Hello,

We sell home appliances online only and want to add a lidar-guided robot that vacuums and mops, with a docking station that charges it, empties its dust and washes and dries its mops. We plan on 60,000 sets a year at a factory cost of about €190.

Our customers live in flats with mostly hard floors. The robot must pass under furniture with 110 mm of clearance and between chair legs 400 mm apart, cross 12 mm door bars, and clean for 40 minutes at full power. Its bin should take 0.35 litres, and the station should hold five bin loads. We want at least 2.5 litres of clean water and the same of dirty. The station may be 460 mm wide, 520 mm deep with robot and cord, and 600 mm high.

Robot and station ship dry in one courier carton of 520 × 540 × 650 mm outside, with contents under 12 kg, and must survive a 600 mm drop in it. Most returns in this trade come from hair, smells and leaks, so customers should clear hair, dust and dirty water without tools. Any outer surface should take a 50 N push.

The station runs on 230 V through a CEE 7/17 plug, which has no earth contact, and may draw 850 W. Drying may last three hours at a stretch. IEC 60335 applies.

We assume the maker is a normal appliance factory with its usual suppliers: machining, sheet metal, castings, plastics and rubber, extrusions, springs, powder metal, labels and foams, painting and plating, circuit boards, motors, pumps and batteries.

Please send us a design.

Regards,
Product management

---

**1. Loads to design for**

I allow 3.9 kg for the robot (38 N) and 6.5 kg for the dry station.
- Door bar: a 70 mm wheel on a 12 mm edge has a lever of √(58 × 12) = 26.4 mm. With half the robot's weight on it, it needs 19 N × 26.4 mm = 0.50 N m.
- Carrying: a full tank weighs about 4 kg.
- Dirty water: it must rise from the tray, 12 mm above the floor, to a pipe mouth at 486 mm. That takes 0.047 bar.

**2. Stack the station above the robot's tail**

Two 126 mm tanks beside a 372 mm bay would make a station 624 mm wide, against 460 allowed. So tanks and dust bag stand above the bay, and the tower is about 410 mm wide.

The robot parks backwards. That puts its mops over a wash tray inside the tower and leaves the lidar turret outside. The bay ceiling, at 148 mm, then only has to clear the robot's rear edge at about 120 mm. Parked nose first, the mops would be washed out in the room.

The floor of the bay rises 6° toward the back. This gives depth for the tray behind while the ramp's front lip stays near 2 mm. Chocks 3 mm high stop the wheels from rolling down, and two guide rollers centre the robot with about 2 mm of play on each side.

**3. A round robot, 350 mm across**

A round body can turn on the spot beside a wall. At 350 mm, or 354 mm across the side-brush lane, it passes the chair legs. The deck is at 80 mm and the turret top at 100 mm. Between them a slot of 8.5 mm lets the lidar see out.

The battery lies ahead of the axle, the bin just behind it, and the mops and blower at the rear.

**4. One gear train for four drives**

Wheels and mops share the same gears, bushes and shafts: 12:48, 12:44 and 12:44, or 53.8 to 1. The motors, cases and covers differ. Separate gears would double the gear tools, which the cost aim doesn't favour.

| Drive | Motor | Output after losses |
|---|---|---|
| Wheel | 6 mN m, 4,400 rpm | 0.25 N m, 82 rpm, 0.3 m/s; 0.8 N m peak |
| Mop | 5 mN m, 8,600 rpm | 0.2 N m, 160 rpm |
| Roller, 8 to 1 | 10 mN m, 10,000 rpm | 0.065 N m, 1,250 rpm |

The wheel's peak torque covers the door bar's 0.50 N m. Its grip isn't shown: at that edge a smooth tyre would need a friction of 26.4 / 23 = 1.15, so the tread blocks have to catch on it, which needs a trial. At the mop's 0.9 N m peak the last mesh carries 0.9 / 0.0176 = 51 N. Over 6 mm of face, module 0.8 and a form factor of 0.3, that is about 35 MPa. Acetal runs against nylon there. The 6 mm output shafts turn in sintered bronze bushes.

**5. Getting over the bar**

The gear case is also the trailing arm. Its spring pulls with about 9 N on a 46.5 mm lever and so presses the wheel down with 7 N when the robot stands level. The wheel can drop about 28 mm, but the spring shortens by about 20 mm on the way, and at the end little more than the module's own weight is left.

The bumper's lower edge is at 18 mm, above the bar. The chassis edge slopes from 10 to 15.6 mm and starts the lift. Runners on the caster fork continue it, because a 20 mm wheel can't climb a 12 mm edge. The roller frame can drop on its pivot to follow the floor. It can't rise above its level position, so the roller guard limits the height of the bar.

**6. Hair and dust**

The roller guard snaps off by hand, and the roller lifts out with its bearing. The wheel hub shrouds the bush boss against hair.

The side brushes and the caster pull off by hand too, where a screw or a clip inside the chassis would need tools. Each is held by a split acetal ring, 5.8 mm across, that has to squeeze through a 5.2 mm bore. Closing the ring takes about 5 N all round. Its 45° ramps and friction make that a pull of about 5 × 1.5 = 7.5 N, while the caster weighs 0.13 N.

The station empties the bin backwards through the roller mouth. The guard settles on a raised port, and a channel in the base leads round the tray to the hose and a 3 litre bag. A second door in the bin would need another seal that can leak.

**7. Washing without pumping dirt**

Clean water runs down gutters and overflows into the turning cloths. A pump for dirty water would have hair in its valves. Instead an air pump evacuates the dirty tank, which sucks the tray empty. Its relief valve opens at 0.07 bar, above the 0.047 needed.

Both tanks are one moulding, turned round for the other side. A capacitive sensor behind the tray stops the water before it overflows.

For drying, a fan blows past a 60 W heater with thermostat and thermal fuse, and through a glass-filled PBT duct. ABS would soften near its 110 °C.

**8. Mains, leads and hoses**

With no earth, I use an enclosed class II supply, a double-insulated suction motor and mostly V0 plastics around them. The bag box stands over the motor, where plain ABS would put the fire tests in doubt. So it's ABS V0, like the tank well around it, which costs a little more. The heater is off while the 800 W motor runs.

Most robot leads run just under the deck to plugs on the main board's edges; the wheel leads have slack at the arm. Water hoses are 11 × 8 mm with bends of 33 mm radius, and the dust hose is 34 × 30 mm.

**9. Bought parts**

Motors, side-brush gearmotors, lidar, blower, battery, pumps, supply, heater, fan, filter, bag and sensors are bought, as are screws, pins and snap rings.

**Making**

- Housings, covers, ducts and tanks: injection moulded, because 60,000 a year pays for the tools. Walls are mostly 2 to 3 mm with 0.6 to 1° of draft, and tall bosses are cored. Visible silver shells are painted.
- Gears, levers and coupler: moulded acetal or nylon.
- Pinions: brass, turned and hobbed. Shafts: turned and milled. Bushes: sintered.
- Contacts: stamped. Springs: coiled. Caster stem: cold headed.
- Roller tube, roller sleeve and standpipes: extruded and sawn.
- Gaskets, cloths, scraper and yellow strip: die cut.
- Key mat, rubbing strip, tank caps and ports: pressed rubber or silicone.

**Assembly and service**

1. Station: base, channel cover, ramp, tray and contacts, then the bay liner and front shell.
2. Supply, pumps, board, dryer, hoses and suction motor on the liner's shelf; then back shell, tank well, tanks, bag and lid.
3. Robot: chassis with sensors, caster and bumper; then wheel modules, roller module, duct, mop drives, blower and board.
4. Upper shell with lidar and keys, then battery, brushes, pads, bin and magnetic lid.
5. For service, the battery comes out from below after four screws.

**Check**

The model below doesn't yet contain three changes that I call for: the slopes and the rising roller frame for the door bar, the catch tray under the tank ports, and a thicker turret cap. All three hold up its release.

| Target | Verdict |
|---|---|
| Station 460 × 520 × 600 mm | Met with the lid shut: about 410 × 461 × 531, with cord. The open lid reaches about 720 mm |
| Furniture 110 mm, chair legs 400 mm | Met: 100 mm, or 101 mm with the thicker turret cap, and 354 mm |
| 12 mm bar | Missed for square edges. Once the caster is across, the roller guard's front, upright from 6 to 7.4 mm, stops on a narrow bar higher than about 6 mm. Rounded bars are to be tested, also against the side-brush hubs at 4 mm, the belly at 10 mm and the trailing mops. The guard's front, the brush hubs and the rims of the mop discs must slope up to the belly, and the roller frame must be able to swing up; its room under the lidar has to be worked out. Whether wheels pressed down with only 7 N each can push the robot up these slopes is to be worked out and tested; if they can't, their springs must be stronger |
| 40 minutes | To be tested. 75 Wh / about 83 W = 54 minutes, taking motors and gears at 50 % |
| Bin 0.35 litres, five loads | Met by volume: about 0.42 litres; the bag holds seven. The bin's mouth has no flap, so spilling is to be tested |
| Water 2.5 litres each | Met: about 3.5 litres up to the clean tank's vent pipe, and about 3.2 at the dirty tank's sensor |
| Under 12 kg | 10.4 kg estimated; to be weighed |
| Carton and drop | Fits, robot in its bay, with about 50 mm on each side for carton and padding; drop to be tested |
| No tools | Met for hair, dust and dirty water: bin, bag, tanks, pads, roller, side brushes and caster come out by hand, the last two at a pull of about 7.5 N. How well their snap rings hold in use is to be tested, and so is easing the tray past its hoses |
| 50 N push | To be tested; the turret cap may touch the lidar head, 1 mm below it. Pushed in the middle, its 2 mm top sinks by about 0.7 to 1.7 mm, depending on how firmly its rim holds. It must grow to 3 mm, upward, which cuts that to 0.2 to 0.5 mm |
| 230 V, 850 W | Not yet shown. With heater and pumps off, the ratings give 800 W for the motor and about 30 W for charging and controls, 830 W in all. The input is to be measured; if it's too high, charging must pause while the motor runs |
| Three hours' drying, IEC 60335 | To be tested |
| €190 | Not costed; that has to be done before release. Shared gears, one tank shape and fixed-height mops serve it |

Trade-offs I accept:
- The mops don't lift, so pads must come off before rugs are cleaned.
- The cloths leave a 4 mm strip between them and wipe 256 mm of the 354 mm lane.
Still open:
- The dirty tank's flat wall bows by some millimetres under vacuum. Whether wall and welds stand that at every wash is to be tested; if not, the wall needs ribs.
- A failed tank port, or water slopped into the clean tank's open vent pipe, would drip toward the electrical shelf. Every station gets a leak test, and slopping is to be tested. A catch tray under the four ports, sealed round each hose that passes through it, must lead such water down to the wash tray; its room among the hoses has to be worked out.

design.py (build123d, millimetres) builds the pieces and their assembly, and ends with product, the parts list, where each made piece names the folder of its shop programs. Its other words: bodies: what moves as one, the first standing still; joins: how the copies of a body hold; joints: a tree, each at 0 in the pose drawn; stops: copies that meet at the end of a range; couples: gears, screws, belts and cables; followers: pushed along until they touch; springs: their two ends; cables: drawn only; order: each copy with the way it comes from, and how far; show: about six seconds of the product at work; yearly: how many are made in a year; spec: the ratings, loads, sizes and flows of such a product; drives: what moves each axis. Part 1 of 4:

FILE: design.py
"""Lidar robot vacuum and mop, docked in its washing and emptying station."""

from functools import cache
from math import acos, atan2, cos, degrees, hypot, radians, sin, tan

from build123d import *


def polar(length, angle, start=(0, 0)):
    return start[0] + length * cos(radians(angle)), start[1] + length * sin(radians(angle))


def both(*spots):
    """The spots, then their mirror images in x."""
    return [*spots, *((-x, *rest) for x, *rest in spots)]


# ---- Mouldings and their screws
WALL, THIN = 2.4, 2.0
DRAFT, TALL_DRAFT, SHUT_DRAFT = 1.0, 0.6, 3.0
SCREW = dict(d=2.9, boss=6.2, pilot=2.4, depth=7.8, clear=3.3)
SMALL_SCREW = dict(d=2.2, boss=4.8, pilot=1.85, depth=8.2, clear=2.5)
GATE_ROOM, SPRUE_WELL = 0.2, 0.5  # room for a gate's mark: beside an edge, under a face
BOARD = 1.6

# ---- Robot: origin on the floor under the wheel axle, front toward -y, left toward +x
ROBOT_R, DECK, TURRET_TOP = 175, 80, 100
SKIRT_LOW, SKIRT_TOP = 18, 78.5
FLOOR = 10  # ground clearance
FLOOR_TOP, CHASSIS_RIM = FLOOR + WALL, 17.6
SEAT = 19  # height of the chassis' collars and short bosses
SHELL_LOW, SHELL_TOP, LID_R = 75.6, 77.6, 166
BUMPER_ARC, BUMPER_TRAVEL, COVER_ARC = 84, 4, 85.7
STRIP_ARC, STRIP_LOW, STRIP_TOP = 68, 23, 28
WINDOW_W, WINDOW_H, WINDOW_Z, BEZEL = 92, 28, 53, 2.5
SIDE_WINDOW_AHEAD, SIDE_WINDOW_W, SIDE_WINDOW_H, EYE_Z = 39, 18, 7, 63
TURRET_Y, TURRET_D, RING_D, COLLAR_TOP, CAP_LOW = -52, 76, 98, 83, 91.5
CAP_POSTS = [polar(34.2, a) for a in (30, 150, 210, 330)]
KEYS, KEY_D = [(-28, -123), (0, -127), (28, -123)], 13
LABEL_W, LABEL_D, LABEL_Y = 174, 24, 60

# Inside of the robot
BUMPER_POSTS = both((87, -129), (159, -30))
COVER_LUGS = both((158, 24), (88, 130))
SHELL_TOWERS, TOWER_TOP = both((82, -113), (66, 141), (90, 38), (140, 62)), 69.6
LID_MAGNETS = SHELL_TOWERS[0:2] + SHELL_TOWERS[4:6]
BATTERY_Y, BATTERY_W, BATTERY_D, BATTERY_ROOF = -95, 134, 37, 50.5
BATTERY_SCREWS, BATTERY_PLUG, BATTERY_POLES = both((52, -122), (52, -68)), (-60.5, -82), both((2.5, 0))
BOARD_Y, BOARD_Z, BOARD_W, BOARD_D = -116, 58.5, 152, 60
BOARD_TOWERS, BOARD_BOSSES = both((27, -125)), both((62, -92))
KEY_BOARD_Y, KEY_BOARD_Z, KEY_BOARD_W, KEY_BOARD_D = -125, 68.4, 112, 26
KEY_SCREWS, KEY_SWITCH_H = both((43, 0)), 2.1
SOCKETS = {"battery": (-47, 25, 0), "roller": (-33, 25.5, 0), "speaker": (-8, 26, 0), "lidar": (12, 25.5, 0), "blower": (31, 25, 0), "dock": (46, 25, 0),
           "obstacle": (0, -26, 0), "keys": (63.5, -13, 90), "wall": (-63.5, -13, 90),
           **{f"{hand} {name}": (side * x, y, turn) for hand, side in (("left", 1), ("right", -1))
              for name, x, y, turn in (("wheel", 71.5, 12.5, 90), ("mop", 71.5, 2, 90), ("brush", 71.5, -5.5, 90), ("side cliff", 71.5, -13.2, 90), ("drop", 63.5, 14, 90),
                                       ("receiver", 63.5, 6, 90), ("front cliff", 54, -26, 0), ("bumper", 40, -26, 0))}}  # on the main board: x, y, turn
KEY_SOCKET = (52, 0)
RADIO_AT, RADIO_JACK, ANTENNA_AT, ANTENNA_T = (-43, -11), (6, 7), (-47, -150), 0.5
LIDAR_Z, LIDAR_EARS = 65.2, [(-34, 24), (-34, -24), (36, 24), (36, -24)]
EYES = [(-160, -38, -77), (47, 159, 180), (-47, 159, 180)]  # wall sensor and dock receivers: x, y, turn
EYE_TAB, EYE_TOP = (-10, 0), 68
CLIFF_SENSORS = [(62, -141, 24), (124, -84, 0), (-62, -141, -24), (-124, -84, 0)]
BUMP_SWITCHES = [(36, -146, 47), (-36, -146, -47)]
SENSOR_W, SENSOR_D = 16, 8
FRONT_SENSOR_SCREWS, FRONT_SENSOR_Z = both((13, -150)), 36
SPEAKER_Y, SPEAKER_D = -60, 20
LEVER_PIVOT, LEVER_Z, LEVER_T, LEVER_NOSE_X, LEVER_SEAT = (66, -125), 28, 3, 42, (42, -129)
LEVER_SPRING = dict(wire=0.35, outer=5, active_coils=8, free_length=19, fitted_length=12.6, ends="closed")
CASTER_Y, CASTER_TRAIL, CASTER_D, CASTER_ROOF, CASTER_HUB_TOP, STEM_D = -142, 6, 20, 27, 37, 5
RUNNER_NOSE, RUNNER_HEEL, RUNNER_LOW = -17, -2, 3.5
BRUSH_AT, BRUSH_REACH, BRUSH_MOTOR, BRUSH_EARS = (105, -105), 72, (-13, 15), [(-27.5, 5.5), (15, 7.5)]
BRUSH_TURNS = {1: -106, -1: -128}
BIN_W, BIN_FRONT, BIN_BACK, BIN_TOP, BIN_CORNER, BIN_WALL = 160, 20, 78, 73, 34, 1.8
THROAT_W, THROAT_H, THROAT_Z = 64, 14, 31
FILTER_W, FILTER_H, FILTER_Z = 72, 38, 45
BLOWER_Y, BLOWER_Z, DUCT_TOP, BLOWER_INLET = 126, 34.1, 32, 28
BLOWER_EARS, BLOWER_EAR_Z = [(-38, 17), (41, 12), (-34, -27)], 45
DUCT_EARS = both((32, 124), (47, 85))
EXHAUST_X, EXHAUST_Z, EXHAUST_W, EXHAUST_H, EXHAUST_Y = 22, 50, 24, 20, 163
CONTACT_SCREWS, CONTACT_Z, CONTACT_Y, CONTACT_W, CONTACT_H, CONTACT_T = both((20, 162)), 24, 175.7, 10, 12, 0.5

# Gears shared by wheel, mop and roller drives: module, teeth, profile shift
PINION, FIRST_WHEEL = (0.5, 12, 0.3), (0.5, 48, -0.3)
FIRST_PINION, SECOND_WHEEL = (0.7, 12, 0.3), (0.7, 44, -0.3)
SECOND_PINION, OUTPUT_WHEEL = (0.8, 12, 0.3), (0.8, 44, -0.3)
IDLER, ROLLER_WHEEL = (0.7, 30, -0.3), (0.7, 24, 0.3)
BACKLASH, PIN_D, PIN_BORE, PIN_SEAT = 0.1, 2, 2.15, 1.98
PIN_LOW, PIN_L = 1, 14  # the pins lie captive between blind holes in case and cover
CASE_RIM, CASE_TOP = 14, 16  # heights above the outside of a gear case's floor
PINION_Z, PINION_L, PINION_PLAY, MOTOR_SHAFT_D, MOTOR_SHAFT_FLAT = 3.4, 5, 0.05, 2, 0.75
SHAFT_D, SHAFT_FLAT, SHAFT_TOP, SHAFT_END = 6, 2.4, 11, -18
KNURL_D = 5.8  # the shaft's ends before knurling; their crests still pass through the bush
BUSH_D, BUSH_BORE, BUSH_LOW, BUSH_TOP, END_PLAY = 9, 6.06, -8, 2.2, 0.3
MOTOR_SCREW_PITCH = 17


def gear_train(*stages):
    """Shaft centres from the output back to the motor; a stage is its two gears and its direction."""
    spots = [(0, 0)]
    for (module, teeth, _), mate, angle in stages:
        spots.append(polar(module * (teeth + mate[1]) / 2, angle, spots[-1]))
    return spots


DRIVE_STAGES = [(OUTPUT_WHEEL, SECOND_PINION, 180), (SECOND_WHEEL, FIRST_PINION, 178), (FIRST_WHEEL, PINION, 128)]
ROLLER_STAGES = [(ROLLER_WHEEL, IDLER, 10), (IDLER, FIRST_PINION, 85), (FIRST_WHEEL, PINION, 15)]
DRIVE_SHAFTS, ROLLER_SHAFTS = gear_train(*DRIVE_STAGES), gear_train(*ROLLER_STAGES)
DRIVE_MOTOR_SCREWS = [polar(MOTOR_SCREW_PITCH / 2, a, DRIVE_SHAFTS[3]) for a in (38, 218)]
ROLLER_MOTOR_SCREWS = [polar(MOTOR_SCREW_PITCH / 2, a, ROLLER_SHAFTS[3]) for a in (105, 285)]
DRIVE_CASE_SCREWS = [(21.5, 3), (-20, -20.5), (-28, 23), (-49.5, -13.5)]
ROLLER_CASE_SCREWS = [(-12.8, 0), (40, 5.5), (29, 34.2)]

# Wheel modules
WHEEL_D, WHEEL_W, HUB_D, CASE_X, WHEEL_GAP = 70, 20, 62, 131, 1
AXLE_Z = WHEEL_D / 2
PIVOT, PIVOT_D, WHEEL_DROP = (-61, -10.5), 4, 26  # from the axle; degrees
HOOK, HOOK_W, HOOK_X, HOOK_POST_Y = (-63, 36), 6, 143, 13
HOUSING_X, HOUSING_Y, HOUSING_STEP, HOUSING_TOP = (102, 152.4), (-72, 40), 63.5, 75.2
HOUSING_EARS = [(109, -76.5), (157, -5), (142, 44.5), (112, 44.5)]
DROP_SWITCH_AT, DROP_SWITCH_TAB, DROP_SWITCH_H, DROP_SWITCH_SEAT = (136.8, -44), (0, 16), 10.5, 5.4
PLUNGER_OUT, PLUNGER_TRAVEL = 2.9, 5.5  # near the pivot, so that it changes over only after about 20 mm of drop
WHEEL_SPRING = dict(wire=0.8, outer=6.4, active_coils=48, free_length=49, fitted_length=71, ends="hooks")  # no initial tension; presses its wheel down with 7 N

# Roller module
ROLLER_Y, ROLLER_D, ROLLER_TUBE_D, ROLLER_TUBE_WALL, ROLLER_TUBE_L, ROLLER_FINS = -14, 39.8, 18, 2, 160, 6
ROLLER_Z, HOOD_X, HOOD_LOW, HOOD_R = ROLLER_D / 2, (-82, 88), 6, 24
FRAME_PIVOT, TRUNNION_D, FRAME_DROP = (52, 18), 5, 6.5  # ahead of and above the roller; degrees
HOOD_SCREWS, CATCH_X, CATCH_Z = both((12, 24.5)), (-58, 64), 18
ROLLER_SQUARE, ROLLER_PEG, JOURNAL_D, BEARING_W = 6.2, 6, 5, 11
GUARD_MOUTH, GUARD_SLOPE, GUARD_NOSE, SCRAPER_L, SCRAPER_H, SCRAPER_T = 18, 20, 32, 152, 6.2, 0.8

# Mop drives
MOP_AT, MOP_CASE_Z, MOP_MOTOR_ANGLE, MOP_HEX = (66, 100), 31, -20, 9
MOP_LINE = degrees(atan2(DRIVE_SHAFTS[3][1], DRIVE_SHAFTS[3][0]))
MOP_EARS = [polar(49, MOP_LINE + 36), polar(49, MOP_LINE - 36), polar(26.5, MOP_LINE + 172)]
CLOTH_D, CLOTH_T, CLOTH_HOLE = 128, 5, 30
TAPE_D, TAPE_HOLE, TAPE_T = 118, 36, 1  # by the tape's thickness the cloth stands lower than the tyres

# ---- Station: the product's own frame
RAMP_SLOPE, RAMP_AT_AXLE = 6, 21
RAMP_HALF, RAMP_SEAM, BASE_LOW = 186, -45, 1
RAMP_NOSE, RAMP_CORNER, RAMP_NOSE_HALF, RAMP_LIP = -196, -170, 169, 2.2  # its front edge is an arc
TOWER_HALF, TOWER_FRONT, TOWER_SEAM, TOWER_BACK, TOWER_CORNER = 200, 14, 140, 226, 84  # at the foot
TOWER_FLARE, SHELL_WALL = 0.55, 3
EDGE_Z, EDGE_SLOPE, TOP_Z, TOP_SLOPE = 511, 7.5, 523.5, 4  # shell's upper edge and lid, at mid depth
TOWER_MID = (TOWER_FRONT + TOWER_BACK) / 2
BAY_TOP, BAY_SIDE_TOP, BAY_EDGE = 147, 133, 62
SLIT_W, SLIT_H, SLIT_Z = 84, 3.4, 442
LID_W, LID_D, LID_CORNER, LID_T, LID_GAP, TAB_W = 384, 197, 76, 2.6, 0.6, 40
TREAD_X, TREAD_ROWS = (100, 120, 140), range(-158, -50, 15)

# Inside of the station
BAY_BACK, CEILING = 192, 148
CEILING_TOP, SHELF = CEILING + 2.6, 158
LINER_FEET, LINER_FOOT_Z = both((178, 140), (100, 207)), 50
PILLARS, WELL_LOW, LEDGE = both((152, 64), (120, 140)), 262, 503
WELL_FLOOR, WELL_Y, WELL_W, WELL_D = WELL_LOW + WALL, 117, 378, 172
RAMP_SCREWS, RAMP_LUG_Z = both((60, -54), (150, -54)), 4
FEET = both((118, 70), (75, 210), (100, -105))
FRONT_SCREWS, FRONT_TAB_Y = both((35, 166), (100, 166)), 26
BACK_SCREWS, BACK_BLOCK_Y = both((45, 158), (112, 158)), 219
CORD_AT, CORD_D, CORD_BUSH_D, VENT_ROWS = (80, 162), 6, 12, range(200, 250, 8)
CLAMP_Y, CLAMP_GAP, CLAMP_SCREWS = 198, 5.2, both((10, 0))
CHOCK_X, CHOCK_H, DOCK_STOP_X, DOCK_STOP_Y, PORT_RISE = (114, 126), 3, 30, 169, 3.2
GUTTER_FORK, GUTTER_W, GUTTER_DEPTH = (0, 168), 6.4, 3
TRAY_HALF, TRAY_Y, TRAY_LOW, TRAY_SPRUE = 136, (32, 188), 10, (0, 105)
RECESS_WALL, TRAY_SENSOR_X, TRAY_SENSOR_Z, TRAY_LEAD_AT = 2.8, 22, 20, (31, 210)
TRAY_SENSOR_W, TRAY_SENSOR_H, TRAY_SENSOR_T = 24, 12, 5
DRAIN_AT, SPOUT_AT, VENT_AT, TUBE_D, TUBE_BORE, TUBE_BEND, NIPPLE_D = (42, 177.5), (-42, 180), (62, 177), 11, 8, 33, 8.8
RISER_AT, BAG_INLET_AT, HOSE_D, HOSE_SEAT = (-146, 176), (0, 172), 34, 33.2
SUCTION_AT, SUCTION_Z, SUCTION_H, CUSHION_D, CUSHION_BORE, CUSHION_T = (0, 100), 156, 103, 60, 42, 8
BOX_W, BOX_D, BOX_TOP, BOX_SCREWS = 114, 166, 498, both((44, 48), (44, 148))
BOX_WALL, BOX_CORNER, BOX_GASKET_T = 3, 10, 3
BOX_FLOOR = WELL_FLOOR + BOX_WALL
TANK_X, TANK_W, TANK_D, TANK_H, TANK_FOOT = 123, 126, 166, 236, 5.6
TANK_PORTS, PIPE_D, PIPE_L, FILL_AT, FILL_D = [(-23, -55), (-23, 55)], 10, 214, (22, 0), 50
GRIP_AT, GRIP_SPAN, GRIP_W = (-33, 0), 72, 12
DRYER_AT, DRYER_TURN, DRYER_W, DRYER_L, DRYER_EARS = (150, 174), 47.5, 40, 112, [(0, 27), (0, -27)]
HEATER_FLANGE = 1.2
SUPPLY_AT, SUPPLY_EARS = (108, 100), both((46, 0))
PUMPS_AT, PUMP_EARS = both((96, 54)), both((34, 0))
CONTROLLER_AT, CONTROLLER_W, CONTROLLER_D = (-106, 100), 84, 54
CONTROLLER_SCREWS = both((37, 22), (37, -22))
CONTROLLER_SOCKETS = {"supply": (37, -9, 90), "fan": (37, 2, 90), "contacts": (37, 11, 90), "water pump": (10, -22.5, 0), "air pump": (26, -22.5, 0), "light": (-14, -23, 0),
                      "beacon": (26, 23, 0), "dirty level": (12, 23, 0), "clean level": (-12, 23, 0), "tray level": (0, 23, 0)}
BEACON_Y, BEACON_Z, BEACON_EARS = 203, 100, both((20, 0))
LEAF_SCREWS, LEAF_Z, LEAF_W, LEAF_T = both((20, 203)), 52, 8, 0.5
LEAF_FOOT, LEAF_LEG, LEAF_TIP, LEAF_RADIUS, LEAF_BENDS = 26.2, 15, 4, 1.5, (76, 45)
LEAF_PRELOAD = 4  # degrees by which the free leg leans further toward the robot
GUIDES, GUIDE_Z, GUIDE_H = both((162, 74)), 102, 10
PANEL_Y, PANEL_Z, PANEL_W, PANEL_H, PANEL_SCREWS, PANEL_SOCKET = 21, 449, 92, 26, both((38, 6)), (-20, 9)
HINGE_X, HINGE_DROP, HINGE_ROOM, HINGE_POSTS, HINGE_HALF = 69, 5.5, 7, both((57, 211), (81, 211)), 90
HINGE_LUG, HINGE_EAR, HINGE_PAD, HINGE_PIN_L, HINGE_PIN_SEAT = 8, 3.8, 5, 16, 1.96


# ================================================================ Sketches and features

def rect(x0, x1, y0, y1, r=0):
    with BuildSketch() as sketch:
        with Locations(((x0 + x1) / 2, (y0 + y1) / 2)):
            RectangleRounded(abs(x1 - x0), abs(y1 - y0), r) if r else Rectangle(abs(x1 - x0), abs(y1 - y0))
    return sketch.sketch


def plate(w, h, r=0, at=(0, 0)):
    return rect(at[0] - w / 2, at[0] + w / 2, at[1] - h / 2, at[1] + h / 2, r)


def discs(d, spots=((0, 0),)):
    with BuildSketch() as sketch:
        with Locations(*(spot[:2] for spot in spots)):
            Circle(d / 2)
    return sketch.sketch


def hexagon(across_flats):
    with BuildSketch() as sketch:
        RegularPolygon(across_flats / 2, 6, major_radius=False)
    return sketch.sketch


def outline(*corners):
    """A polygon; a corner's third number is its radius."""
    with BuildSketch() as sketch:
        Polygon(*(corner[:2] for corner in corners), align=None)
        for x, y, radius in (corner for corner in corners if len(corner) == 3):
            fillet(sketch.vertices().sort_by_distance((x, y, 0))[0], radius)
    return sketch.sketch


def belt(*circles):
    """The outline of a belt round circles (x, y, r), given anticlockwise."""
    pairs = list(zip(circles, circles[1:] + circles[:1]))
    leave = [degrees(atan2(b[1] - a[1], b[0] - a[0]) - acos((a[2] - b[2]) / hypot(b[0] - a[0], b[1] - a[1]))) for a, b in pairs]
    with BuildSketch() as sketch:
        with BuildLine():
            for k, (a, b) in enumerate(pairs):
                CenterArc(a[:2], a[2], leave[k - 1], (leave[k] - leave[k - 1]) % 360)
                Line(polar(a[2], leave[k], a), polar(b[2], leave[k], b))
        make_face()
    return sketch.sketch


def strap(a, b, width):
    return belt((*a, width / 2), (*b, width / 2))


def flatted(d, flat):
    """A round with one flat."""
    return discs(d) & rect(-d, flat, -d, d)


@cache
def gear_outline(gear):
    """Involute teeth of 20 degrees, one of them on +x."""
    module, teeth, shift = gear
    pressure, pitch = radians(20), module * teeth / 2
    base, tip, root = pitch * cos(pressure), pitch + module * (1 + shift), pitch - module * (1.25 - shift)
    involute = lambda angle: degrees(tan(angle) - angle)
    half = 90 / teeth + degrees((shift * module * tan(pressure) - BACKLASH / 4) / pitch) + involute(pressure)
    flank = lambda r: half - involute(acos(min(base / r, 1)))
    foot = max(base, root)
    with BuildLine() as tooth:
        for way in (-1, 1):
            ThreePointArc(*(polar(r, way * flank(r)) for r in (foot, (2 * foot + tip) / 3, tip)))
            if root < base:
                Line(polar(root, way * half), polar(base, way * half))
        RadiusArc(polar(tip, -flank(tip)), polar(tip, flank(tip)), -tip)
        RadiusArc(polar(root, flank(root)), polar(root, 360 / teeth - flank(root)), -root)
    return Face(Wire([edge.rotate(Axis.Z, 360 * k / teeth) for k in range(teeth) for edge in tooth.edges()]))


def prism(profiles, z0, z1, taper=DRAFT, plane=Plane.XY):
    """Solids that have the profiles at z0 and narrow by the draft toward z1."""
    way, start, solids = plane.z_dir * (1 if z1 > z0 else -1), plane.offset(z0), []
    for profile in profiles if isinstance(profiles, list) else [profiles]:
        for face in profile.faces():
            solid = Solid.extrude(start * face, way * abs(z1 - z0))
            sides = [side for side in solid.faces() if abs(side.normal_at().dot(way)) < 0.5]
            solids.append(solid.draft(sides, Plane(start.origin, z_dir=way), taper) if taper else solid)
    return solids


def pad(*args, **words):
    add(prism(*args, **words))


def pocket(*args, **words):
    add(prism(*args, **words), mode=Mode.SUBTRACT)


def holes(d, spots, z0, z1, plane=Plane.XY):
    pocket(discs(d, spots), z0, z1, 0, plane)


def turned(*corners, arc=360, about=0):
    """A profile (r, z) revolved about z, over an arc that is centred on the direction about."""
    with BuildPart() as body:
        revolve(Plane.XZ.rotated((0, 0, about - arc / 2 if arc < 360 else 0)) * outline(*corners), Axis.Z, arc)
    return body.part


def ring(outer, bore, z0, z1):
    return turned((bore / 2, z0), (outer / 2, z0), (outer / 2, z1), (bore / 2, z1))


def pilot_pins(spots, top, way=-1, screw=SCREW, plane=Plane.XY, depth=None, proud=0):
    mouth = screw["pilot"] + 2 * proud * tan(radians(TALL_DRAFT))
    return prism(discs(mouth, spots), top - way * proud, top + way * (depth or screw["depth"]), TALL_DRAFT, plane)


def pilots(*args, **words):
    """Blind holes for thread-forming screws."""
    add(pilot_pins(*args, **words), mode=Mode.SUBTRACT)


def bosses(spots, root, top, screw=SCREW, plane=Plane.XY, depth=None):
    pad(discs(screw["boss"], spots), top, root, -DRAFT, plane)
    pilots(spots, top, 1 if root > top else -1, screw, plane, depth)


def seat(profile, relief, z0, z1, grip=6):
    """A bore that grips near z0 only; the rest is wider and has draft."""
    step = z0 + (grip if z1 > z0 else -grip)
    pocket(profile, z0, step, 0)
    pocket(relief, step, z1, -TALL_DRAFT)


def lead_ins(d, spots, mouth, size=0.5):
    """Chamfers for bores that open upward."""
    pocket(discs(d - 0.2, spots), mouth - size, mouth + 0.1, -45)


def towers(spots, under, top, d=7.4):
    """Tall bosses, cored out from the far side of the wall that they stand on."""
    way = 1 if top > under else -1
    pad(discs(d, spots), top - way * 7.5, under + way, -DRAFT)
    pad(discs(SCREW["boss"], spots), top, top - way * 8, -DRAFT)
    pocket(discs(d - 3.2, spots), top - way * 9.4, under - way, -DRAFT)
    pilots(spots, top, -way)


def ears(spots, toward, z0, thick=WALL, taper=DRAFT):
    """Screw lugs, each tied to its point on the body."""
    pad([strap(a, b, 7.6) for a, b in zip(spots, toward)], z0, z0 + thick, taper)
    holes(SCREW["clear"], spots, z0, z0 + thick)


def placed(profile, spots):
    """Copies of a profile at spots (x, y, turn)."""
    return [Pos(x, y) * Rot(Z=turn) * profile for x, y, turn in spots]


def shifted(spots, by, turn=0):
    return [polar(hypot(x, y), degrees(atan2(y, x)) + turn, by) for x, y in spots]


def handed(spots, side):
    return [(side * x, y) for x, y in spots]


FRONT_VIEW = Plane.XZ  # sketches in x and z; its height runs toward -y
SIDE_VIEW = Plane.YZ  # sketches in y and z; its height runs toward +x


# ================================================================ Robot: body

def battery_cover_shapes(gap):
    return [plate(BATTERY_W + 4.4 + 2 * gap, BATTERY_D + 4.4 + 2 * gap, 2 + gap, (0, BATTERY_Y)),
            *(strap((x, y), (x, (y + BATTERY_Y) / 2), 9 + 2 * gap) for x, y in BATTERY_SCREWS)]


def housing_plan(inset=0, outer=HOUSING_X[1]):
    return rect(HOUSING_X[0] + inset, outer - inset, HOUSING_Y[0] + inset, HOUSING_Y[1] - inset, 6 - inset)


def duct_plans(inset=0):
    """The tall chamber behind the filter, and the low run under the blower."""
    front, half = BIN_BACK + 1.5 + inset, 27 - inset
    return [rect(-42 + inset, 42 - inset, front, 88.5 - inset), strap((0, 110), (0, BLOWER_Y), 2 * half), rect(-half, half, front + 2, 110)]


def mop_frame(side):
    return Pos(side * MOP_AT[0], MOP_AT[1], MOP_CASE_Z) * Rot(Z=90 - side * (90 - MOP_MOTOR_ANGLE) - MOP_LINE)


def spots_in(frame, spots):
    return [tuple((frame * Pos(spot)).position)[:2] for spot in spots]


SADDLE_X = (HOOD_X[0] + 2.1, HOOD_X[1] - 2.1)
FRAME_PIVOT_Y, FRAME_PIVOT_Z = ROLLER_Y - FRAME_PIVOT[0], ROLLER_Z + FRAME_PIVOT[1]


def make_chassis():
    """The dish that carries everything"""
    left_and_right = lambda profile: [profile, profile.mirror(Plane.YZ)]
    with BuildPart() as chassis:
        add(turned((0, FLOOR), (160, FLOOR), (170, 15.6), (170, CHASSIS_RIM), (168.6, CHASSIS_RIM), (159.4, FLOOR_TOP), (0, FLOOR_TOP)))
        # Battery pocket with the rebate for its cover, caster well
        pad(battery_cover_shapes(2.5), FLOOR + 1, FLOOR_TOP + THIN)
        pad(plate(BATTERY_W + 6, BATTERY_D + 6, 3, (0, BATTERY_Y)), FLOOR + 1, BATTERY_ROOF + 2.2, TALL_DRAFT)
        pad(discs(45, [(0, CASTER_Y)]), FLOOR_TOP, CASTER_ROOF + WALL)
        pad(discs(9.6, [(0, CASTER_Y)]), CASTER_ROOF + 1, CASTER_HUB_TOP)
        # Collars for wheel housings and suction duct, sensor pockets, speaker ring, bin guides
        pad(left_and_right(housing_plan()), SEAT, FLOOR_TOP - 0.2, -DRAFT)
        pad(duct_plans(), SEAT, FLOOR + 1, -DRAFT)
        pad(placed(plate(SENSOR_W + 3, SENSOR_D + 3, 1.5), CLIFF_SENSORS + BUMP_SWITCHES), CHASSIS_RIM - 2.2, FLOOR + 1, -DRAFT)
        pad(discs(SPEAKER_D + 3, [(0, SPEAKER_Y)]), FLOOR + 1, FLOOR_TOP + 3)
        pad(left_and_right(bin_plan(-2.2) & rect(BIN_W / 2 - 12, BIN_W, 0, BIN_FRONT + 20)), FLOOR + 1, 60, TALL_DRAFT)
        pocket(bin_plan(-0.1), BIN_TOP, FLOOR_TOP, TALL_DRAFT)
        pad([rect(x - 1.6, x + 1.6, FRAME_PIVOT_Y - 5.5, FRAME_PIVOT_Y + 4.8) for x in SADDLE_X], FLOOR + 1, FRAME_PIVOT_Z + 3, TALL_DRAFT)
        pad([rect(x - 0.9, x + 0.9, y + 5, y + 13) for x, y in both(LEVER_SEAT)], FLOOR + 1, LEVER_Z - 1.1)
        pad([rect(x + dx - 0.9, x + dx + 0.9, y + 7, y + 13) for x, y in both(LEVER_SEAT) for dx in (-3.5, 3.5)], FLOOR + 1, LEVER_Z + 4)
        # Openings
        pocket(battery_cover_shapes(0.3), FLOOR_TOP, FLOOR - 1, -DRAFT)
        pocket(plate(BATTERY_W + 1.4, BATTERY_D + 1.4, 1, (0, BATTERY_Y)), FLOOR, BATTERY_ROOF, TALL_DRAFT)
        pocket(plate(10, 8, 2, BATTERY_PLUG), BATTERY_ROOF - 1, BATTERY_ROOF + 3)
        pocket(discs(41, [(0, CASTER_Y)]), FLOOR - 1, CASTER_ROOF)
        holes(STEM_D + 0.2, [(0, CASTER_Y)], CASTER_ROOF, CASTER_HUB_TOP)
        lead_ins(STEM_D + 0.2, [(0, CASTER_Y)], CASTER_HUB_TOP)
        pocket(discs(STEM_D + 1.2, [(0, CASTER_Y)]), CASTER_ROOF, CASTER_ROOF + 0.6, 45)
        pocket(left_and_right(housing_plan(THIN)), SEAT, FLOOR - 1, -DRAFT)
        pocket(duct_plans(THIN), SEAT, FLOOR_TOP)
        pocket(outline((-100.4, -57), (-80.5, -57), (-80.5, -47), (86.5, -47), (86.5, -57), (96, -57), (96, 17), (60, 17), (60, 19), (-60, 19), (-60, 17), (-100.4, 17)), FLOOR - 1, FLOOR_TOP)
        pocket(placed(plate(SENSOR_W, SENSOR_D), CLIFF_SENSORS + BUMP_SWITCHES), FLOOR_TOP, CHASSIS_RIM, 0)
        pocket(placed(plate(SENSOR_W - 4, SENSOR_D - 3, 1), CLIFF_SENSORS), FLOOR - 1, FLOOR_TOP)
        holes(SPEAKER_D, [(0, SPEAKER_Y)], FLOOR_TOP, FLOOR_TOP + 3)
        holes(4, [(0, SPEAKER_Y), *(polar(5.6, a, (0, SPEAKER_Y)) for a in range(0, 360, 60))], FLOOR, FLOOR_TOP)
        holes(16, both(BRUSH_AT, MOP_AT), FLOOR, FLOOR_TOP)
        slot = belt((FRAME_PIVOT_Y, FRAME_PIVOT_Z, TRUNNION_D / 2 + 0.1), (FRAME_PIVOT_Y, FRAME_PIVOT_Z + 10, TRUNNION_D / 2 + 0.4))
        for x in SADDLE_X:
            pocket(slot, x - 2, x + 2, 0, SIDE_VIEW)
        # Bosses and towers
        bosses(both(*HOUSING_EARS, *shifted(BRUSH_EARS, BRUSH_AT)) + DUCT_EARS, FLOOR + 1.2, SEAT)
        pad(discs(8.4, BUMPER_POSTS), SKIRT_LOW - 0.1, FLOOR_TOP - 0.4, -DRAFT)
        pad(discs(5.6, BUMPER_POSTS), SKIRT_LOW - 0.2, SKIRT_LOW + WALL + 0.2, 0)
        pilots(BUMPER_POSTS, SKIRT_LOW + WALL + 0.2, depth=8.6)
        bosses(COVER_LUGS, FLOOR_TOP - 0.4, SKIRT_LOW, depth=6.6)
        pad(discs(SCREW["boss"], BATTERY_SCREWS), FLOOR_TOP + 1, FLOOR_TOP + 9.4)
        pilots(BATTERY_SCREWS, FLOOR_TOP, 1)
        bosses(BOARD_BOSSES, BATTERY_ROOF + 1, BOARD_Z, depth=7)
        bosses(FRONT_SENSOR_SCREWS, CASTER_ROOF + 1, FRONT_SENSOR_Z)
        bosses(CONTACT_SCREWS, FLOOR_TOP + 1.4, CONTACT_Z, depth=9)
        towers(SHELL_TOWERS, FLOOR, TOWER_TOP)
        towers(BOARD_TOWERS, FLOOR, BOARD_Z)
        towers(shifted(BLOWER_EARS, (0, BLOWER_Y)), FLOOR, BLOWER_EAR_Z)
        towers(spots_in(mop_frame(1), MOP_EARS) + spots_in(mop_frame(-1), MOP_EARS), FLOOR, MOP_CASE_Z)
        pad(discs(8.4, both(LEVER_PIVOT)), LEVER_Z, FLOOR + 1, -DRAFT)
        pad(discs(5.6, both(LEVER_PIVOT)), LEVER_Z, LEVER_Z + LEVER_T + 0.2, 0)
        pocket(discs(5, both(LEVER_PIVOT)), LEVER_Z - 7, FLOOR - 1, -DRAFT)
        pilots(both(LEVER_PIVOT), LEVER_Z + LEVER_T + 0.2, depth=8.6)
    return chassis.part


def make_battery_cover():
    """Lies flush in the underside"""
    with BuildPart() as cover:
        pad(battery_cover_shapes(0), FLOOR_TOP, FLOOR)
        for x, y in BATTERY_SCREWS:
            add(Pos(x, y, FLOOR) * turned((0, 0), (2.9, 0), (1.6, 1.3), (1.6, WALL), (0, WALL)), mode=Mode.SUBTRACT)
    return cover.part


def skirt_radius(z):
    return ROBOT_R - (SKIRT_TOP - z) * tan(radians(TALL_DRAFT))


def skirt_band(inner, outer, z0, z1, arc=360, about=-90):
    """A layer on the robot's side wall, between two distances from its outer face."""
    low, high = skirt_radius(z0), skirt_radius(z1)
    return turned((low + inner, z0), (low + outer, z0), (high + outer, z1), (high + inner, z1), arc=arc, about=about)


def skirt(arc, about):
    low = skirt_radius(SKIRT_LOW)
    return turned((low - WALL, SKIRT_LOW), (low, SKIRT_LOW, 1.5), (ROBOT_R, SKIRT_TOP), (ROBOT_R - WALL, SKIRT_TOP), arc=arc, about=about)


def skirt_lugs(shapes):
    """Lugs at the foot of the side wall, trimmed to the middle of that wall."""
    return [shape & discs(2 * skirt_radius(SKIRT_LOW) - 3.2) for shape in shapes]


def window_plan(inset):
    """Wider at the top, with round corners."""
    half, high = WINDOW_W / 2 - inset, WINDOW_H / 2 - inset
    return outline(*((x, WINDOW_Z + z, 8.5 - inset) for x, z in ((-half + 1.5, -high), (half - 1.5, -high), (half + 1, high), (-half - 1, high))))


def side_window_plan():
    return plate(SIDE_WINDOW_W, SIDE_WINDOW_H, 2, (SIDE_WINDOW_AHEAD, EYE_Z))


def bumper_openings(wider=0):
    return [*prism(window_plan(1.2 - wider), 160, 200, -DRAFT, FRONT_VIEW),
            *prism(side_window_plan(), 164, 220, -TALL_DRAFT, FRONT_VIEW.rotated((0, 0, -90)))]


def make_bumper():
    with BuildPart() as bumper:
        add(skirt(2 * BUMPER_ARC, -90))
        lugs = [strap((x, y - 2), (x * 1.2, (y - 2) * 1.2), 12) for x, y in BUMPER_POSTS]
        pad(skirt_lugs(lugs), SKIRT_LOW, SKIRT_LOW + WALL)
        pocket([strap((x, y - 0.25), (x, y - BUMPER_TRAVEL + 0.25), 6.1) for x, y in BUMPER_POSTS], SKIRT_LOW, SKIRT_LOW + WALL, 0)
        add(bumper_openings(), mode=Mode.SUBTRACT)
    return bumper.part


def make_rubbing_strip():
    with BuildPart() as strip:
        add(skirt_band(0, 1.2, STRIP_LOW, STRIP_TOP, 2 * STRIP_ARC))
    return strip.part


def window_layer(plan, inner, outer):
    return prism(plan, 160, 180, 0, FRONT_VIEW)[0] & skirt_band(inner, outer, SKIRT_LOW, SKIRT_TOP, 60)


WINDOW_GATE_Z = WINDOW_Z + WINDOW_H / 2 - BEZEL - GATE_ROOM
SIDE_WINDOW_GATE_X = SIDE_WINDOW_AHEAD - SIDE_WINDOW_W / 2 + GATE_ROOM


def make_bezel():
    with BuildPart() as bezel:
        add(window_layer(window_plan(0), 0, 1))
        add(window_layer(window_plan(1.2), -2, 0))
        pocket(window_plan(BEZEL), 160, 180, 0, FRONT_VIEW)
    return bezel.part


def make_front_window():
    with BuildPart() as window:
        add(window_layer(window_plan(BEZEL + 0.03) & rect(-WINDOW_W, WINDOW_W, 0, WINDOW_GATE_Z), -1.6, 0.4))
    return window.part


def make_side_window():
    with BuildPart() as window:
        pad(side_window_plan() & rect(SIDE_WINDOW_GATE_X, ROBOT_R, 0, DECK), 164, 180, -TALL_DRAFT, FRONT_VIEW)
        add(skirt_band(-2.2, 0, SKIRT_LOW, SKIRT_TOP, 60), mode=Mode.INTERSECT)
    return window.part


def rear_cover_openings():
    """Exhaust slots, contact windows and the dock receivers' holes"""
    slots = [plate(10, 4.8, 1.2, (EXHAUST_X + x, EXHAUST_Z + z)) for x in (-6, 6) for z in (-7, 0, 7)]
    contacts = [plate(CONTACT_W + 1, CONTACT_H + 1.4, 1, (x, CONTACT_Z + CONTACT_H / 2)) for x, _ in CONTACT_SCREWS]
    return prism([*slots, *contacts, discs(7, [(x, EYE_Z) for x, _, _ in EYES[1:]])], -160, -190, -DRAFT, FRONT_VIEW)


def make_rear_cover():
    with BuildPart() as cover:
        add(skirt(360 - 2 * COVER_ARC, 90))
        pad(skirt_lugs([strap((x, y), (x * 1.2, y * 1.2), 10) for x, y in COVER_LUGS]), SKIRT_LOW, SKIRT_LOW + THIN)
        holes(SCREW["clear"], COVER_LUGS, SKIRT_LOW, SKIRT_LOW + THIN)
        add(rear_cover_openings(), mode=Mode.SUBTRACT)
    return cover.part


def deck_plan(inset=0):
    """Set back in front by the bumper's travel."""
    d = 2 * (ROBOT_R - WALL - 0.3 - inset)
    return discs(d) & discs(d, [(0, BUMPER_TRAVEL + 0.2)])


EYE_SCREWS = [shifted([EYE_TAB], (x, y), turn)[0] for x, y, turn in EYES]


def make_upper_shell():
    turret = [(0, TURRET_Y)]
    with BuildPart() as shell:
        pad(deck_plan(), SHELL_LOW, DECK)
        pocket(discs(2 * LID_R + 0.8), SHELL_TOP, DECK + 1, -DRAFT)
        add(turned((LID_R + 1, DECK - 1), (171.6, DECK - 1), (171, DECK + 2), (LID_R + 1.4, DECK + 2), arc=36, about=90))
        pad(discs(TURRET_D + 1, turret), SHELL_LOW, COLLAR_TOP)
        pocket(discs(TURRET_D - 2.4, turret), SHELL_LOW, COLLAR_TOP - THIN)
        holes(59, turret, COLLAR_TOP - THIN, COLLAR_TOP)
        holes(KEY_D + 0.6, KEYS, SHELL_LOW, SHELL_TOP)
        holes(SMALL_SCREW["clear"], shifted(CAP_POSTS, turret[0]), COLLAR_TOP - THIN, COLLAR_TOP)
        # Under the lid: finger dish, bin opening, screw cups, bosses, and ribs that keep the roller frame
        pad(discs(30, [(0, LID_R - 14)]), SHELL_LOW + 1, SHELL_LOW - 3.8)
        pocket(discs(26, [(0, LID_R - 14)]), SHELL_TOP, SHELL_TOP - 3.8)
        pocket(bin_plan(-1), SHELL_LOW, SHELL_TOP, -DRAFT)
        pad(discs(12.6, SHELL_TOWERS), SHELL_LOW + 1, TOWER_TOP)
        pocket(discs(9.2, SHELL_TOWERS), SHELL_TOP, TOWER_TOP + WALL)
        holes(SCREW["clear"], SHELL_TOWERS, TOWER_TOP, TOWER_TOP + WALL)
        bosses(shifted(LIDAR_EARS, turret[0]), SHELL_LOW + 1, LIDAR_Z + WALL)
        bosses(shifted(KEY_SCREWS, (0, KEY_BOARD_Y)), SHELL_LOW + 1, KEY_BOARD_Z + BOARD, SMALL_SCREW, depth=5.6)
        bosses(EYE_SCREWS, SHELL_LOW + 1, EYE_TOP, SMALL_SCREW, depth=5.6)
        pad([plate(2, 7, 0, (x + (3.2 if x < 0 else -3.2), FRAME_PIVOT_Y)) for x in SADDLE_X], SHELL_LOW + 1, FRAME_PIVOT_Z + TRUNNION_D / 2 + 0.2, TALL_DRAFT)
        pad(plate(8, 2, 0, (HOOD_X[1] + 1, ROLLER_Y)), SHELL_LOW + 1, ROLLER_Z + 28.5, TALL_DRAFT)
    return shell.part


def make_top_lid():
    with BuildPart() as lid:
        add(turned((0, SHELL_TOP), (LID_R, SHELL_TOP), (LID_R, DECK, 1), (0, DECK)))
        holes(RING_D + 0.6, [(0, TURRET_Y)], SHELL_TOP, DECK)
        holes(KEY_D + 0.6, KEYS, SHELL_TOP, DECK)
        holes(24, [(0, LID_R - 3)], SHELL_TOP, DECK)  # finger notch
        pad(discs(8.6, LID_MAGNETS), SHELL_TOP, TOWER_TOP + 4.9)  # magnet sockets
        holes(6.04, LID_MAGNETS, TOWER_TOP + 4.9, TOWER_TOP + 6.9)
    return lid.part


def make_yellow_strip():
    with BuildPart() as strip:
        pad(plate(LABEL_W, LABEL_D, 2), 0, 0.5, 0)
    return strip.part


def make_turret_cap():
    r = TURRET_D / 2
    with BuildPart() as cap:
        add(turned((0, TURRET_TOP), (r - 0.4, TURRET_TOP, 2.5), (r, CAP_LOW), (r - THIN, CAP_LOW), (r - THIN - 0.3, TURRET_TOP - THIN, 0.8), (0, TURRET_TOP - THIN)))
        bosses(CAP_POSTS, TURRET_TOP - 1.5, COLLAR_TOP, SMALL_SCREW, depth=12)
    return cap.part


def make_turret_ring():
    with BuildPart() as trim:
        add(turned((TURRET_D / 2 + 0.8, SHELL_TOP), (RING_D / 2, SHELL_TOP), (RING_D / 2, DECK), (TURRET_D / 2 + 0.8, DECK + 0.6)))
    return trim.part


def make_key_mat():
    """Three keys on one web, clamped between deck and key board."""
    board = KEY_BOARD_Z + BOARD
    with BuildPart() as mat:
        pad(plate(76, 24, 5, (0, KEY_BOARD_Y)), board, SHELL_LOW + 0.2)
        pocket(plate(73, 21, 3.5, (0, KEY_BOARD_Y)), board, SHELL_LOW - 1)
        pad(discs(KEY_D, KEYS), SHELL_LOW, DECK)
        pocket(discs(KEY_D - 3.4, KEYS), SHELL_LOW - 1.5, DECK - THIN)
        pad(discs(3.4, KEYS), DECK - 1, board + KEY_SWITCH_H + 0.15)
    return mat.part


LEVER_NOSE = (LEVER_NOSE_X, -((skirt_radius(LEVER_Z) - WALL - 3) ** 2 - LEVER_NOSE_X ** 2) ** 0.5)


def make_bumper_lever(side=1):
    """Pushes the bumper forward, and dips a flag into the optical switch"""
    x, y = LEVER_SEAT
    with BuildPart() as lever:
        pad([strap(LEVER_PIVOT, LEVER_NOSE, 6), discs(10, [LEVER_PIVOT]), rect(x - 3.5, 62, y - 4, y), rect(x - 1.4, x + 1.4, y - 1, y + 3)], LEVER_Z, LEVER_Z + LEVER_T, 0)
        pad(outline((x - 5.5, y - 1), (x - 5.5, y - 21), (x + 8, y - 24), (x + 16, y - 1)), LEVER_Z, LEVER_Z + THIN, 0)
        flag_x, flag_y, turn = BUMP_SWITCHES[0]
        pad(placed(plate(1.4, 3.4, 0, (0, -2.6)), [(flag_x, flag_y, turn)]), LEVER_Z + 1, LEVER_Z - 8)
        holes(5.85, [LEVER_PIVOT], LEVER_Z, LEVER_Z + LEVER_T)
        if side < 0:
            mirror(about=Plane.YZ, mode=Mode.REPLACE)
    return lever.part


def make_right_bumper_lever():
    return make_bumper_lever(-1)


def coil(spring):
    """The room that its coils and hooks take, as fitted"""
    with BuildPart() as tube:
        add(ring(spring["outer"], spring["outer"] - 2 * spring["wire"], 0, spring["fitted_length"]))
    return tube.part


def make_lever_spring():
    return coil(LEVER_SPRING)


CONTACT_BEND_R, CONTACT_TAIL = 0.5, 4


def make_robot_contact():
    """Origin at its screw; the leg stands in the rear cover's window"""
    reach, t, r = CONTACT_Y - CONTACT_SCREWS[0][1], CONTACT_T, CONTACT_BEND_R
    with BuildPart() as contact:
        pad(outline((-CONTACT_TAIL, 0), (reach, 0, r + t), (reach, CONTACT_H), (reach - t, CONTACT_H), (reach - t, t, r), (-CONTACT_TAIL, t)), -CONTACT_W / 2, CONTACT_W / 2, 0, SIDE_VIEW)
        holes(SCREW["clear"], [(0, 0)], 0, t)
    return contact.part


# ================================================================ Robot: caster and side brushes

def make_caster_fork():
    """Origin on the floor under the stem. The cheeks reach forward as runners, which lift the wheel onto a threshold"""
    axle = (CASTER_TRAIL, CASTER_D / 2)
    with BuildPart() as fork:
        add(turned((0, 25), (19.2, 25, 3), (19.5, 14), (17.8, 14), (17.5, 23, 1.3), (0, 23)))
        pad(discs(9), 25, CASTER_ROOF)
        pad(discs(9), 23.5, 22)
        for x in (-1, 1):
            cheek = outline((RUNNER_NOSE + 1, 24), (RUNNER_NOSE, 22), (RUNNER_NOSE, 14), (RUNNER_HEEL, RUNNER_LOW, 2.5), (axle[0] + 4.5, 6.5, 2.5), (14, 24))
            add(prism(cheek, 6 * x, 9 * x, 0, SIDE_VIEW)[0] & prism(rect(6.2 * x, 8.6 * x, -20, 20), 24, 0, TALL_DRAFT)[0])
        holes(STEM_D - 0.04, [(0, 0)], 21, CASTER_ROOF)
        holes(2.96, [axle], -10, 10, SIDE_VIEW)
    return fork.part


def make_caster_wheel():
    r = CASTER_D / 2
    half = [(1.6, 5.8), (3.3, 5.8), (3.4, 1), (r - 2.4, 1), (r - 2.3, 5.6), (r - 0.9, 5.6)]
    with BuildPart() as wheel:
        add(turned(*half, (r, 1.5), (r, -1.5), *((x, -z) for x, z in reversed(half))))
    return wheel.part


STEM_LOW, STEM_HEAD, STEM_HEAD_D, STEM_GROOVE, STEM_TOP = 20.8, 22, 8, CASTER_HUB_TOP - 0.4, 40
SNAP_D, SNAP_BORE, SNAP_H, SNAP_GROOVE_D, SNAP_GROOVE_W = 5.8, 4.1, 0.8, 3.4, 0.9  # split rings that hold caster and side brushes
BRUSH_GROOVE = 7.6  # top of the groove in a side brush's spindle


def make_caster_stem():
    """Headed pin, grooved for a snap ring, so that the caster pulls out by hand"""
    with BuildPart() as stem:
        add(turned((0, STEM_LOW), (STEM_HEAD_D / 2, STEM_LOW), (STEM_HEAD_D / 2, STEM_HEAD), (STEM_D / 2, STEM_HEAD), (STEM_D / 2, STEM_TOP - 0.6), (STEM_D / 2 - 0.6, STEM_TOP), (0, STEM_TOP)))
        add(ring(STEM_HEAD_D, SNAP_GROOVE_D, STEM_GROOVE, STEM_GROOVE + SNAP_GROOVE_W), mode=Mode.SUBTRACT)
    return stem.part


TUFT_TURNS = [(0, 0, a) for a in (0, 120, 240)]


def tuft_channels():
    return prism(placed(rect(9, 24, -1.52, 1.52), TUFT_TURNS), 4, 7, 0)


def make_brush_hub():
    """Origin on the floor under its shaft; each arm is a channel for one tuft."""
    with BuildPart() as hub:
        add(turned((0, 9), (11, 9, 2), (14, 4), (0, 4)))
        pad(placed(rect(8, 23, -3, 3, 1), TUFT_TURNS), 4, 8.6)
        pad(discs(11), 8, 17)
        pocket(discs(14), 4, 7.2)
        add(tuft_channels(), mode=Mode.SUBTRACT)
        pocket(plate(5.5, 5.5), 11, 17, -TALL_DRAFT)
        holes(STEM_D + 0.2, [(0, 0)], 7, 11)
        pocket(discs(STEM_D), BRUSH_GROOVE + 0.1, 7.1, -45)
    return hub.part


# ================================================================ Robot: gears, shared by five drives

def make_pinion():
    """Driven by the flat of the motor's shaft, and kept on it by retaining compound."""
    with BuildPart() as pinion:
        pad(gear_outline(PINION), 0, PINION_L, 0)
        pocket(flatted(MOTOR_SHAFT_D + PINION_PLAY, MOTOR_SHAFT_FLAT + PINION_PLAY / 2), 0, PINION_L, 0)
    return pinion.part


def make_first_gear():
    with BuildPart() as gear:
        pad(gear_outline(FIRST_WHEEL), 4.6, 7.6, 0)
        pad(gear_outline(FIRST_PINION), 7.6, CASE_RIM - 0.6, 0)
        pocket(discs(19) - discs(7), 4.6, 5.6)
        holes(PIN_BORE, [(0, 0)], 4, CASE_RIM)
    return gear.part


def make_second_gear():
    with BuildPart() as gear:
        pad(gear_outline(SECOND_PINION), 2.6, 9.2, 0)
        pad(gear_outline(SECOND_WHEEL), 9.2, CASE_RIM - 0.6, 0)
        pocket(discs(25) - discs(8), CASE_RIM - 0.6, 11.4)
        holes(PIN_BORE, [(0, 0)], 2, CASE_RIM)
    return gear.part


def shaft_seat(z0, z1):
    """A press fit on the output shaft's knurl and flat; the shaft enters at z1."""
    seat(flatted(KNURL_D - 0.08, SHAFT_FLAT - 0.04), flatted(KNURL_D + 0.3, SHAFT_FLAT + 0.1), z0, z1)


def make_output_gear():
    low = BUSH_TOP + END_PLAY
    with BuildPart() as gear:
        pad(gear_outline(OUTPUT_WHEEL), low, 8.6, 0)
        pocket(discs(29) - discs(11), 8.6, low + 2.2)
        pad(discs(11), 8.6, SHAFT_TOP)
        shaft_seat(SHAFT_TOP, low)
    return gear.part


def make_idler():
    with BuildPart() as gear:
        pad(gear_outline(IDLER), 9.2, CASE_RIM - 0.6, 0)
        pad(discs(4.1), 9.2, 2.6, TALL_DRAFT)
        pocket(discs(15.4) - discs(8), CASE_RIM - 0.6, 11.4)
        holes(PIN_BORE, [(0, 0)], 2, CASE_RIM)
    return gear.part


def make_roller_gear():
    """Its journal runs in the gear case; its square turns the roller, and tapers so that the roller can be tilted out."""
    with BuildPart() as gear:
        pad(gear_outline(ROLLER_WHEEL), 9.2, CASE_RIM - 0.6, 0)
        pad(discs(9), 9.2, -0.4, TALL_DRAFT)
        pad(plate(ROLLER_SQUARE, ROLLER_SQUARE), 0, -ROLLER_PEG, 5)
        pocket(discs(4.7), CASE_RIM - 0.6, 1.5)
        pocket(discs(2.6), 2, 1.8 - ROLLER_PEG)
    return gear.part


SHAFT_CHAMFER = 0.4


def make_output_shaft():
    """Both ends are knurled; the knurl is not drawn"""
    r, c = KNURL_D / 2, SHAFT_CHAMFER
    with BuildPart() as shaft:
        add(turned((0, SHAFT_END), (r - c, SHAFT_END), (r, SHAFT_END + c), (r, SHAFT_TOP - c), (r - c, SHAFT_TOP), (0, SHAFT_TOP)))
        pad(discs(SHAFT_D), BUSH_LOW - END_PLAY, BUSH_TOP + END_PLAY, 0)
        pocket(rect(SHAFT_FLAT, SHAFT_D, -SHAFT_D, SHAFT_D), BUSH_TOP + END_PLAY, SHAFT_TOP, 0)
        pocket(rect(SHAFT_FLAT, SHAFT_D, -SHAFT_D, SHAFT_D), BUSH_LOW - END_PLAY, SHAFT_END, 0)
    return shaft.part


def make_bush():
    with BuildPart() as bush:
        add(ring(BUSH_D + 0.08, BUSH_BORE, BUSH_LOW, BUSH_TOP))
    return bush.part


def drive_case_plan(inset=0):
    out, second, first, motor = DRIVE_SHAFTS
    return belt((*out, 21.2 - inset), (*motor, 13.2 - inset), (*first, 15.6 - inset), (*second, 19 - inset))


def drive_case(parted_at_rim):
    """Tub with bosses for two gear pins, the output bush and the cover's screws."""
    out, second, first, _ = DRIVE_SHAFTS
    with BuildPart() as case:
        pad([drive_case_plan(), discs(5.2, DRIVE_CASE_SCREWS)], CASE_RIM, 0, TALL_DRAFT if parted_at_rim else -TALL_DRAFT)
        pocket(drive_case_plan(THIN), CASE_RIM, THIN, TALL_DRAFT)
        inside = prism(drive_case_plan(1), CASE_RIM, 1, 0)[0]
        add([boss & inside for boss in prism(discs(4.8, DRIVE_CASE_SCREWS), CASE_RIM, 1, -TALL_DRAFT)])
        pad(discs(5, [first]), 1, 4.4)
        pad(discs(5, [second]), 1, 2.4)
        pad(discs(13.4), 1, BUSH_LOW + 0.2)
        seat(discs(BUSH_D), discs(BUSH_D), THIN, BUSH_LOW, grip=2.8)
        lead_ins(BUSH_D, [out], THIN)
        holes(PIN_SEAT, [first, second], PIN_LOW, 5)
        pilots(DRIVE_CASE_SCREWS, CASE_RIM, screw=SMALL_SCREW, depth=CASE_RIM - THIN)
    return case.part


def gear_cover(plan, lip, screws, pins):
    """Flat cover with a locating lip and thrust bosses for the gears."""
    with BuildPart() as cover:
        pad([plan, discs(5.2, screws)], CASE_RIM, CASE_TOP)
        pad(lip - discs(6.4, screws), CASE_RIM, CASE_RIM - 0.4, 0)
        pad(discs(4.4, pins), CASE_RIM, CASE_RIM - 0.4)
        holes(PIN_D + 0.04, pins, CASE_RIM - 1, PIN_LOW + PIN_L + 0.15)
        holes(SMALL_SCREW["clear"], screws, CASE_RIM, CASE_TOP)
    return cover.part

def drive_cover():
    return gear_cover(drive_case_plan(), drive_case_plan(THIN + 0.1) - drive_case_plan(THIN + 1.3) - discs(7, DRIVE_MOTOR_SCREWS), DRIVE_CASE_SCREWS, DRIVE_SHAFTS[1:3])


def motor_seat(at, screws, z0):
    holes(6.5, [at], z0, z0 + THIN)
    holes(2.3, screws, z0, z0 + THIN)


# ================================================================ Robot: wheel modules

def make_wheel_gearcase(side=1):
    """The trailing arm: gear tub, pivot sleeve, spring lug and stop pad."""
    with BuildPart() as case:
        add(drive_case(True))
        motor_seat(DRIVE_SHAFTS[3], DRIVE_MOTOR_SCREWS, 0)
        cavity = drive_case_plan(1)
        pad(strap(PIVOT, HOOK, HOOK_W) - cavity - discs(4, DRIVE_CASE_SCREWS), CASE_RIM, CASE_RIM - 4)
        pad([strap(PIVOT, DRIVE_SHAFTS[2], 3.4) - cavity, rect(-1.6, 1.6, 20, HOUSING_STEP - THIN - AXLE_Z)], CASE_RIM, 0, TALL_DRAFT)
        pad(discs(8.2, [PIVOT]), CASE_RIM, HOUSING_X[0] + THIN + 0.4 - CASE_X, TALL_DRAFT)
        pad(discs(8.2, [PIVOT]), CASE_RIM, HOUSING_X[1] - THIN - 0.4 - CASE_X)
        holes(PIVOT_D + 0.15, [PIVOT], -30, 30)
        holes(2.4, [HOOK], 0, CASE_RIM)
        if side < 0:
            mirror(about=Plane.YZ, mode=Mode.REPLACE)
    return case.part


def make_right_wheel_gearcase():
    return make_wheel_gearcase(-1)


def make_wheel_gear_cover(side=1):
    with BuildPart() as cover:
        add(drive_cover())
        if side < 0:
            mirror(about=Plane.YZ, mode=Mode.REPLACE)
    return cover.part


def make_right_wheel_gear_cover():
    return make_wheel_gear_cover(-1)


PIVOT_Y, PIVOT_Z = PIVOT[0], AXLE_Z + PIVOT[1]


def housing_notch():
    """The way out for the motor's cable."""
    return prism(rect(HOUSING_X[0] - 2, HOUSING_X[0] + 11, -47, -33, 2), HOUSING_TOP, HOUSING_STEP - 3, SHUT_DRAFT)[0]


def make_wheel_housing(side=1):
    """The spring lug runs in a slot of the low roof; the slot's end stops the drop."""
    lean = radians(WHEEL_DROP) + atan2(HOOK[0] - PIVOT[0], HOOK[1] - PIVOT[1])
    slot_end = PIVOT_Y + (HOUSING_STEP - PIVOT_Z) * tan(lean) + HOOK_W / 2 / cos(lean)
    (x0, x1), (y0, y1) = HOUSING_X, HOUSING_Y
    with BuildPart() as housing:
        pad(housing_plan(), SEAT, HOUSING_STEP, TALL_DRAFT)
        pad(housing_plan(0, CASE_X + 2.9), SEAT, HOUSING_TOP, TALL_DRAFT)
        ears(HOUSING_EARS, [(min(x, x1 - 3), max(y0 + 3, min(y, y1 - 3))) for x, y in HOUSING_EARS], SEAT)
        pocket(housing_plan(THIN), SEAT, HOUSING_STEP - THIN, TALL_DRAFT)
        pocket(housing_plan(THIN, CASE_X + 2.9), SEAT, HOUSING_TOP - THIN, TALL_DRAFT)
        pocket(rect(HOOK_X - 3, HOOK_X + 3, y0 + 4, slot_end), HOUSING_STEP, HOUSING_STEP - THIN, 0)
        pad([discs(4, [(HOOK_X, HOOK_POST_Y)])], HOUSING_STEP - 1, HOUSING_TOP)
        pad(rect(HOOK_X - 0.8, HOOK_X + 0.8, HOOK_POST_Y, HOOK_POST_Y + 9), HOUSING_STEP - 1, HOUSING_STEP + 5)
        bosses(shifted([DROP_SWITCH_TAB], DROP_SWITCH_AT), HOUSING_STEP - 1, HOUSING_STEP + DROP_SWITCH_SEAT, SMALL_SCREW, depth=5.6)
        holes(3, [DROP_SWITCH_AT], HOUSING_STEP - THIN, HOUSING_STEP)
        add(housing_notch(), mode=Mode.SUBTRACT)
        holes(PIVOT_D - 0.04, [(PIVOT_Y, PIVOT_Z)], x0 - 1, x1 + 1, SIDE_VIEW)
        if side < 0:
            mirror(about=Plane.YZ, mode=Mode.REPLACE)
    return housing.part


def make_right_wheel_housing():
    return make_wheel_housing(-1)


def make_wheel_hub():
    """Open toward the gear case, whose bush boss it shrouds against hair."""
    near, far = -WHEEL_GAP, -WHEEL_GAP - WHEEL_W
    with BuildPart() as hub:
        pad(discs(HUB_D), near, far, TALL_DRAFT)
        pocket(discs(HUB_D - 2 * THIN), near, far + THIN, TALL_DRAFT)
        pad(placed(rect(4, HUB_D / 2 - 1, -0.7, 0.7), [(0, 0, a) for a in range(0, 360, 60)]), far + 1, far + 9, TALL_DRAFT)
        pad(discs(18.4) - discs(14.6), far + 1, near - 2, TALL_DRAFT)
        pad(discs(11), far + 1, BUSH_LOW - END_PLAY)
        shaft_seat(SHAFT_END - 0.5, BUSH_LOW)
    return hub.part


def make_tyre():
    """Two staggered rows of tread blocks."""
    near, far = -WHEEL_GAP, -WHEEL_GAP - WHEEL_W
    middle, blocks = (near + far) / 2, 20
    with BuildPart() as tyre:
        for end, stagger in ((near, 0), (far, 0.5)):
            grooves = placed(rect(WHEEL_D / 2 - 1.5, WHEEL_D, -1.6, 1.6), [(0, 0, (k + stagger) * 360 / blocks) for k in range(blocks)])
            pad(discs(WHEEL_D) - grooves, middle, end, 0)
        pocket(discs(HUB_D), near, far, TALL_DRAFT)
    return tyre.part
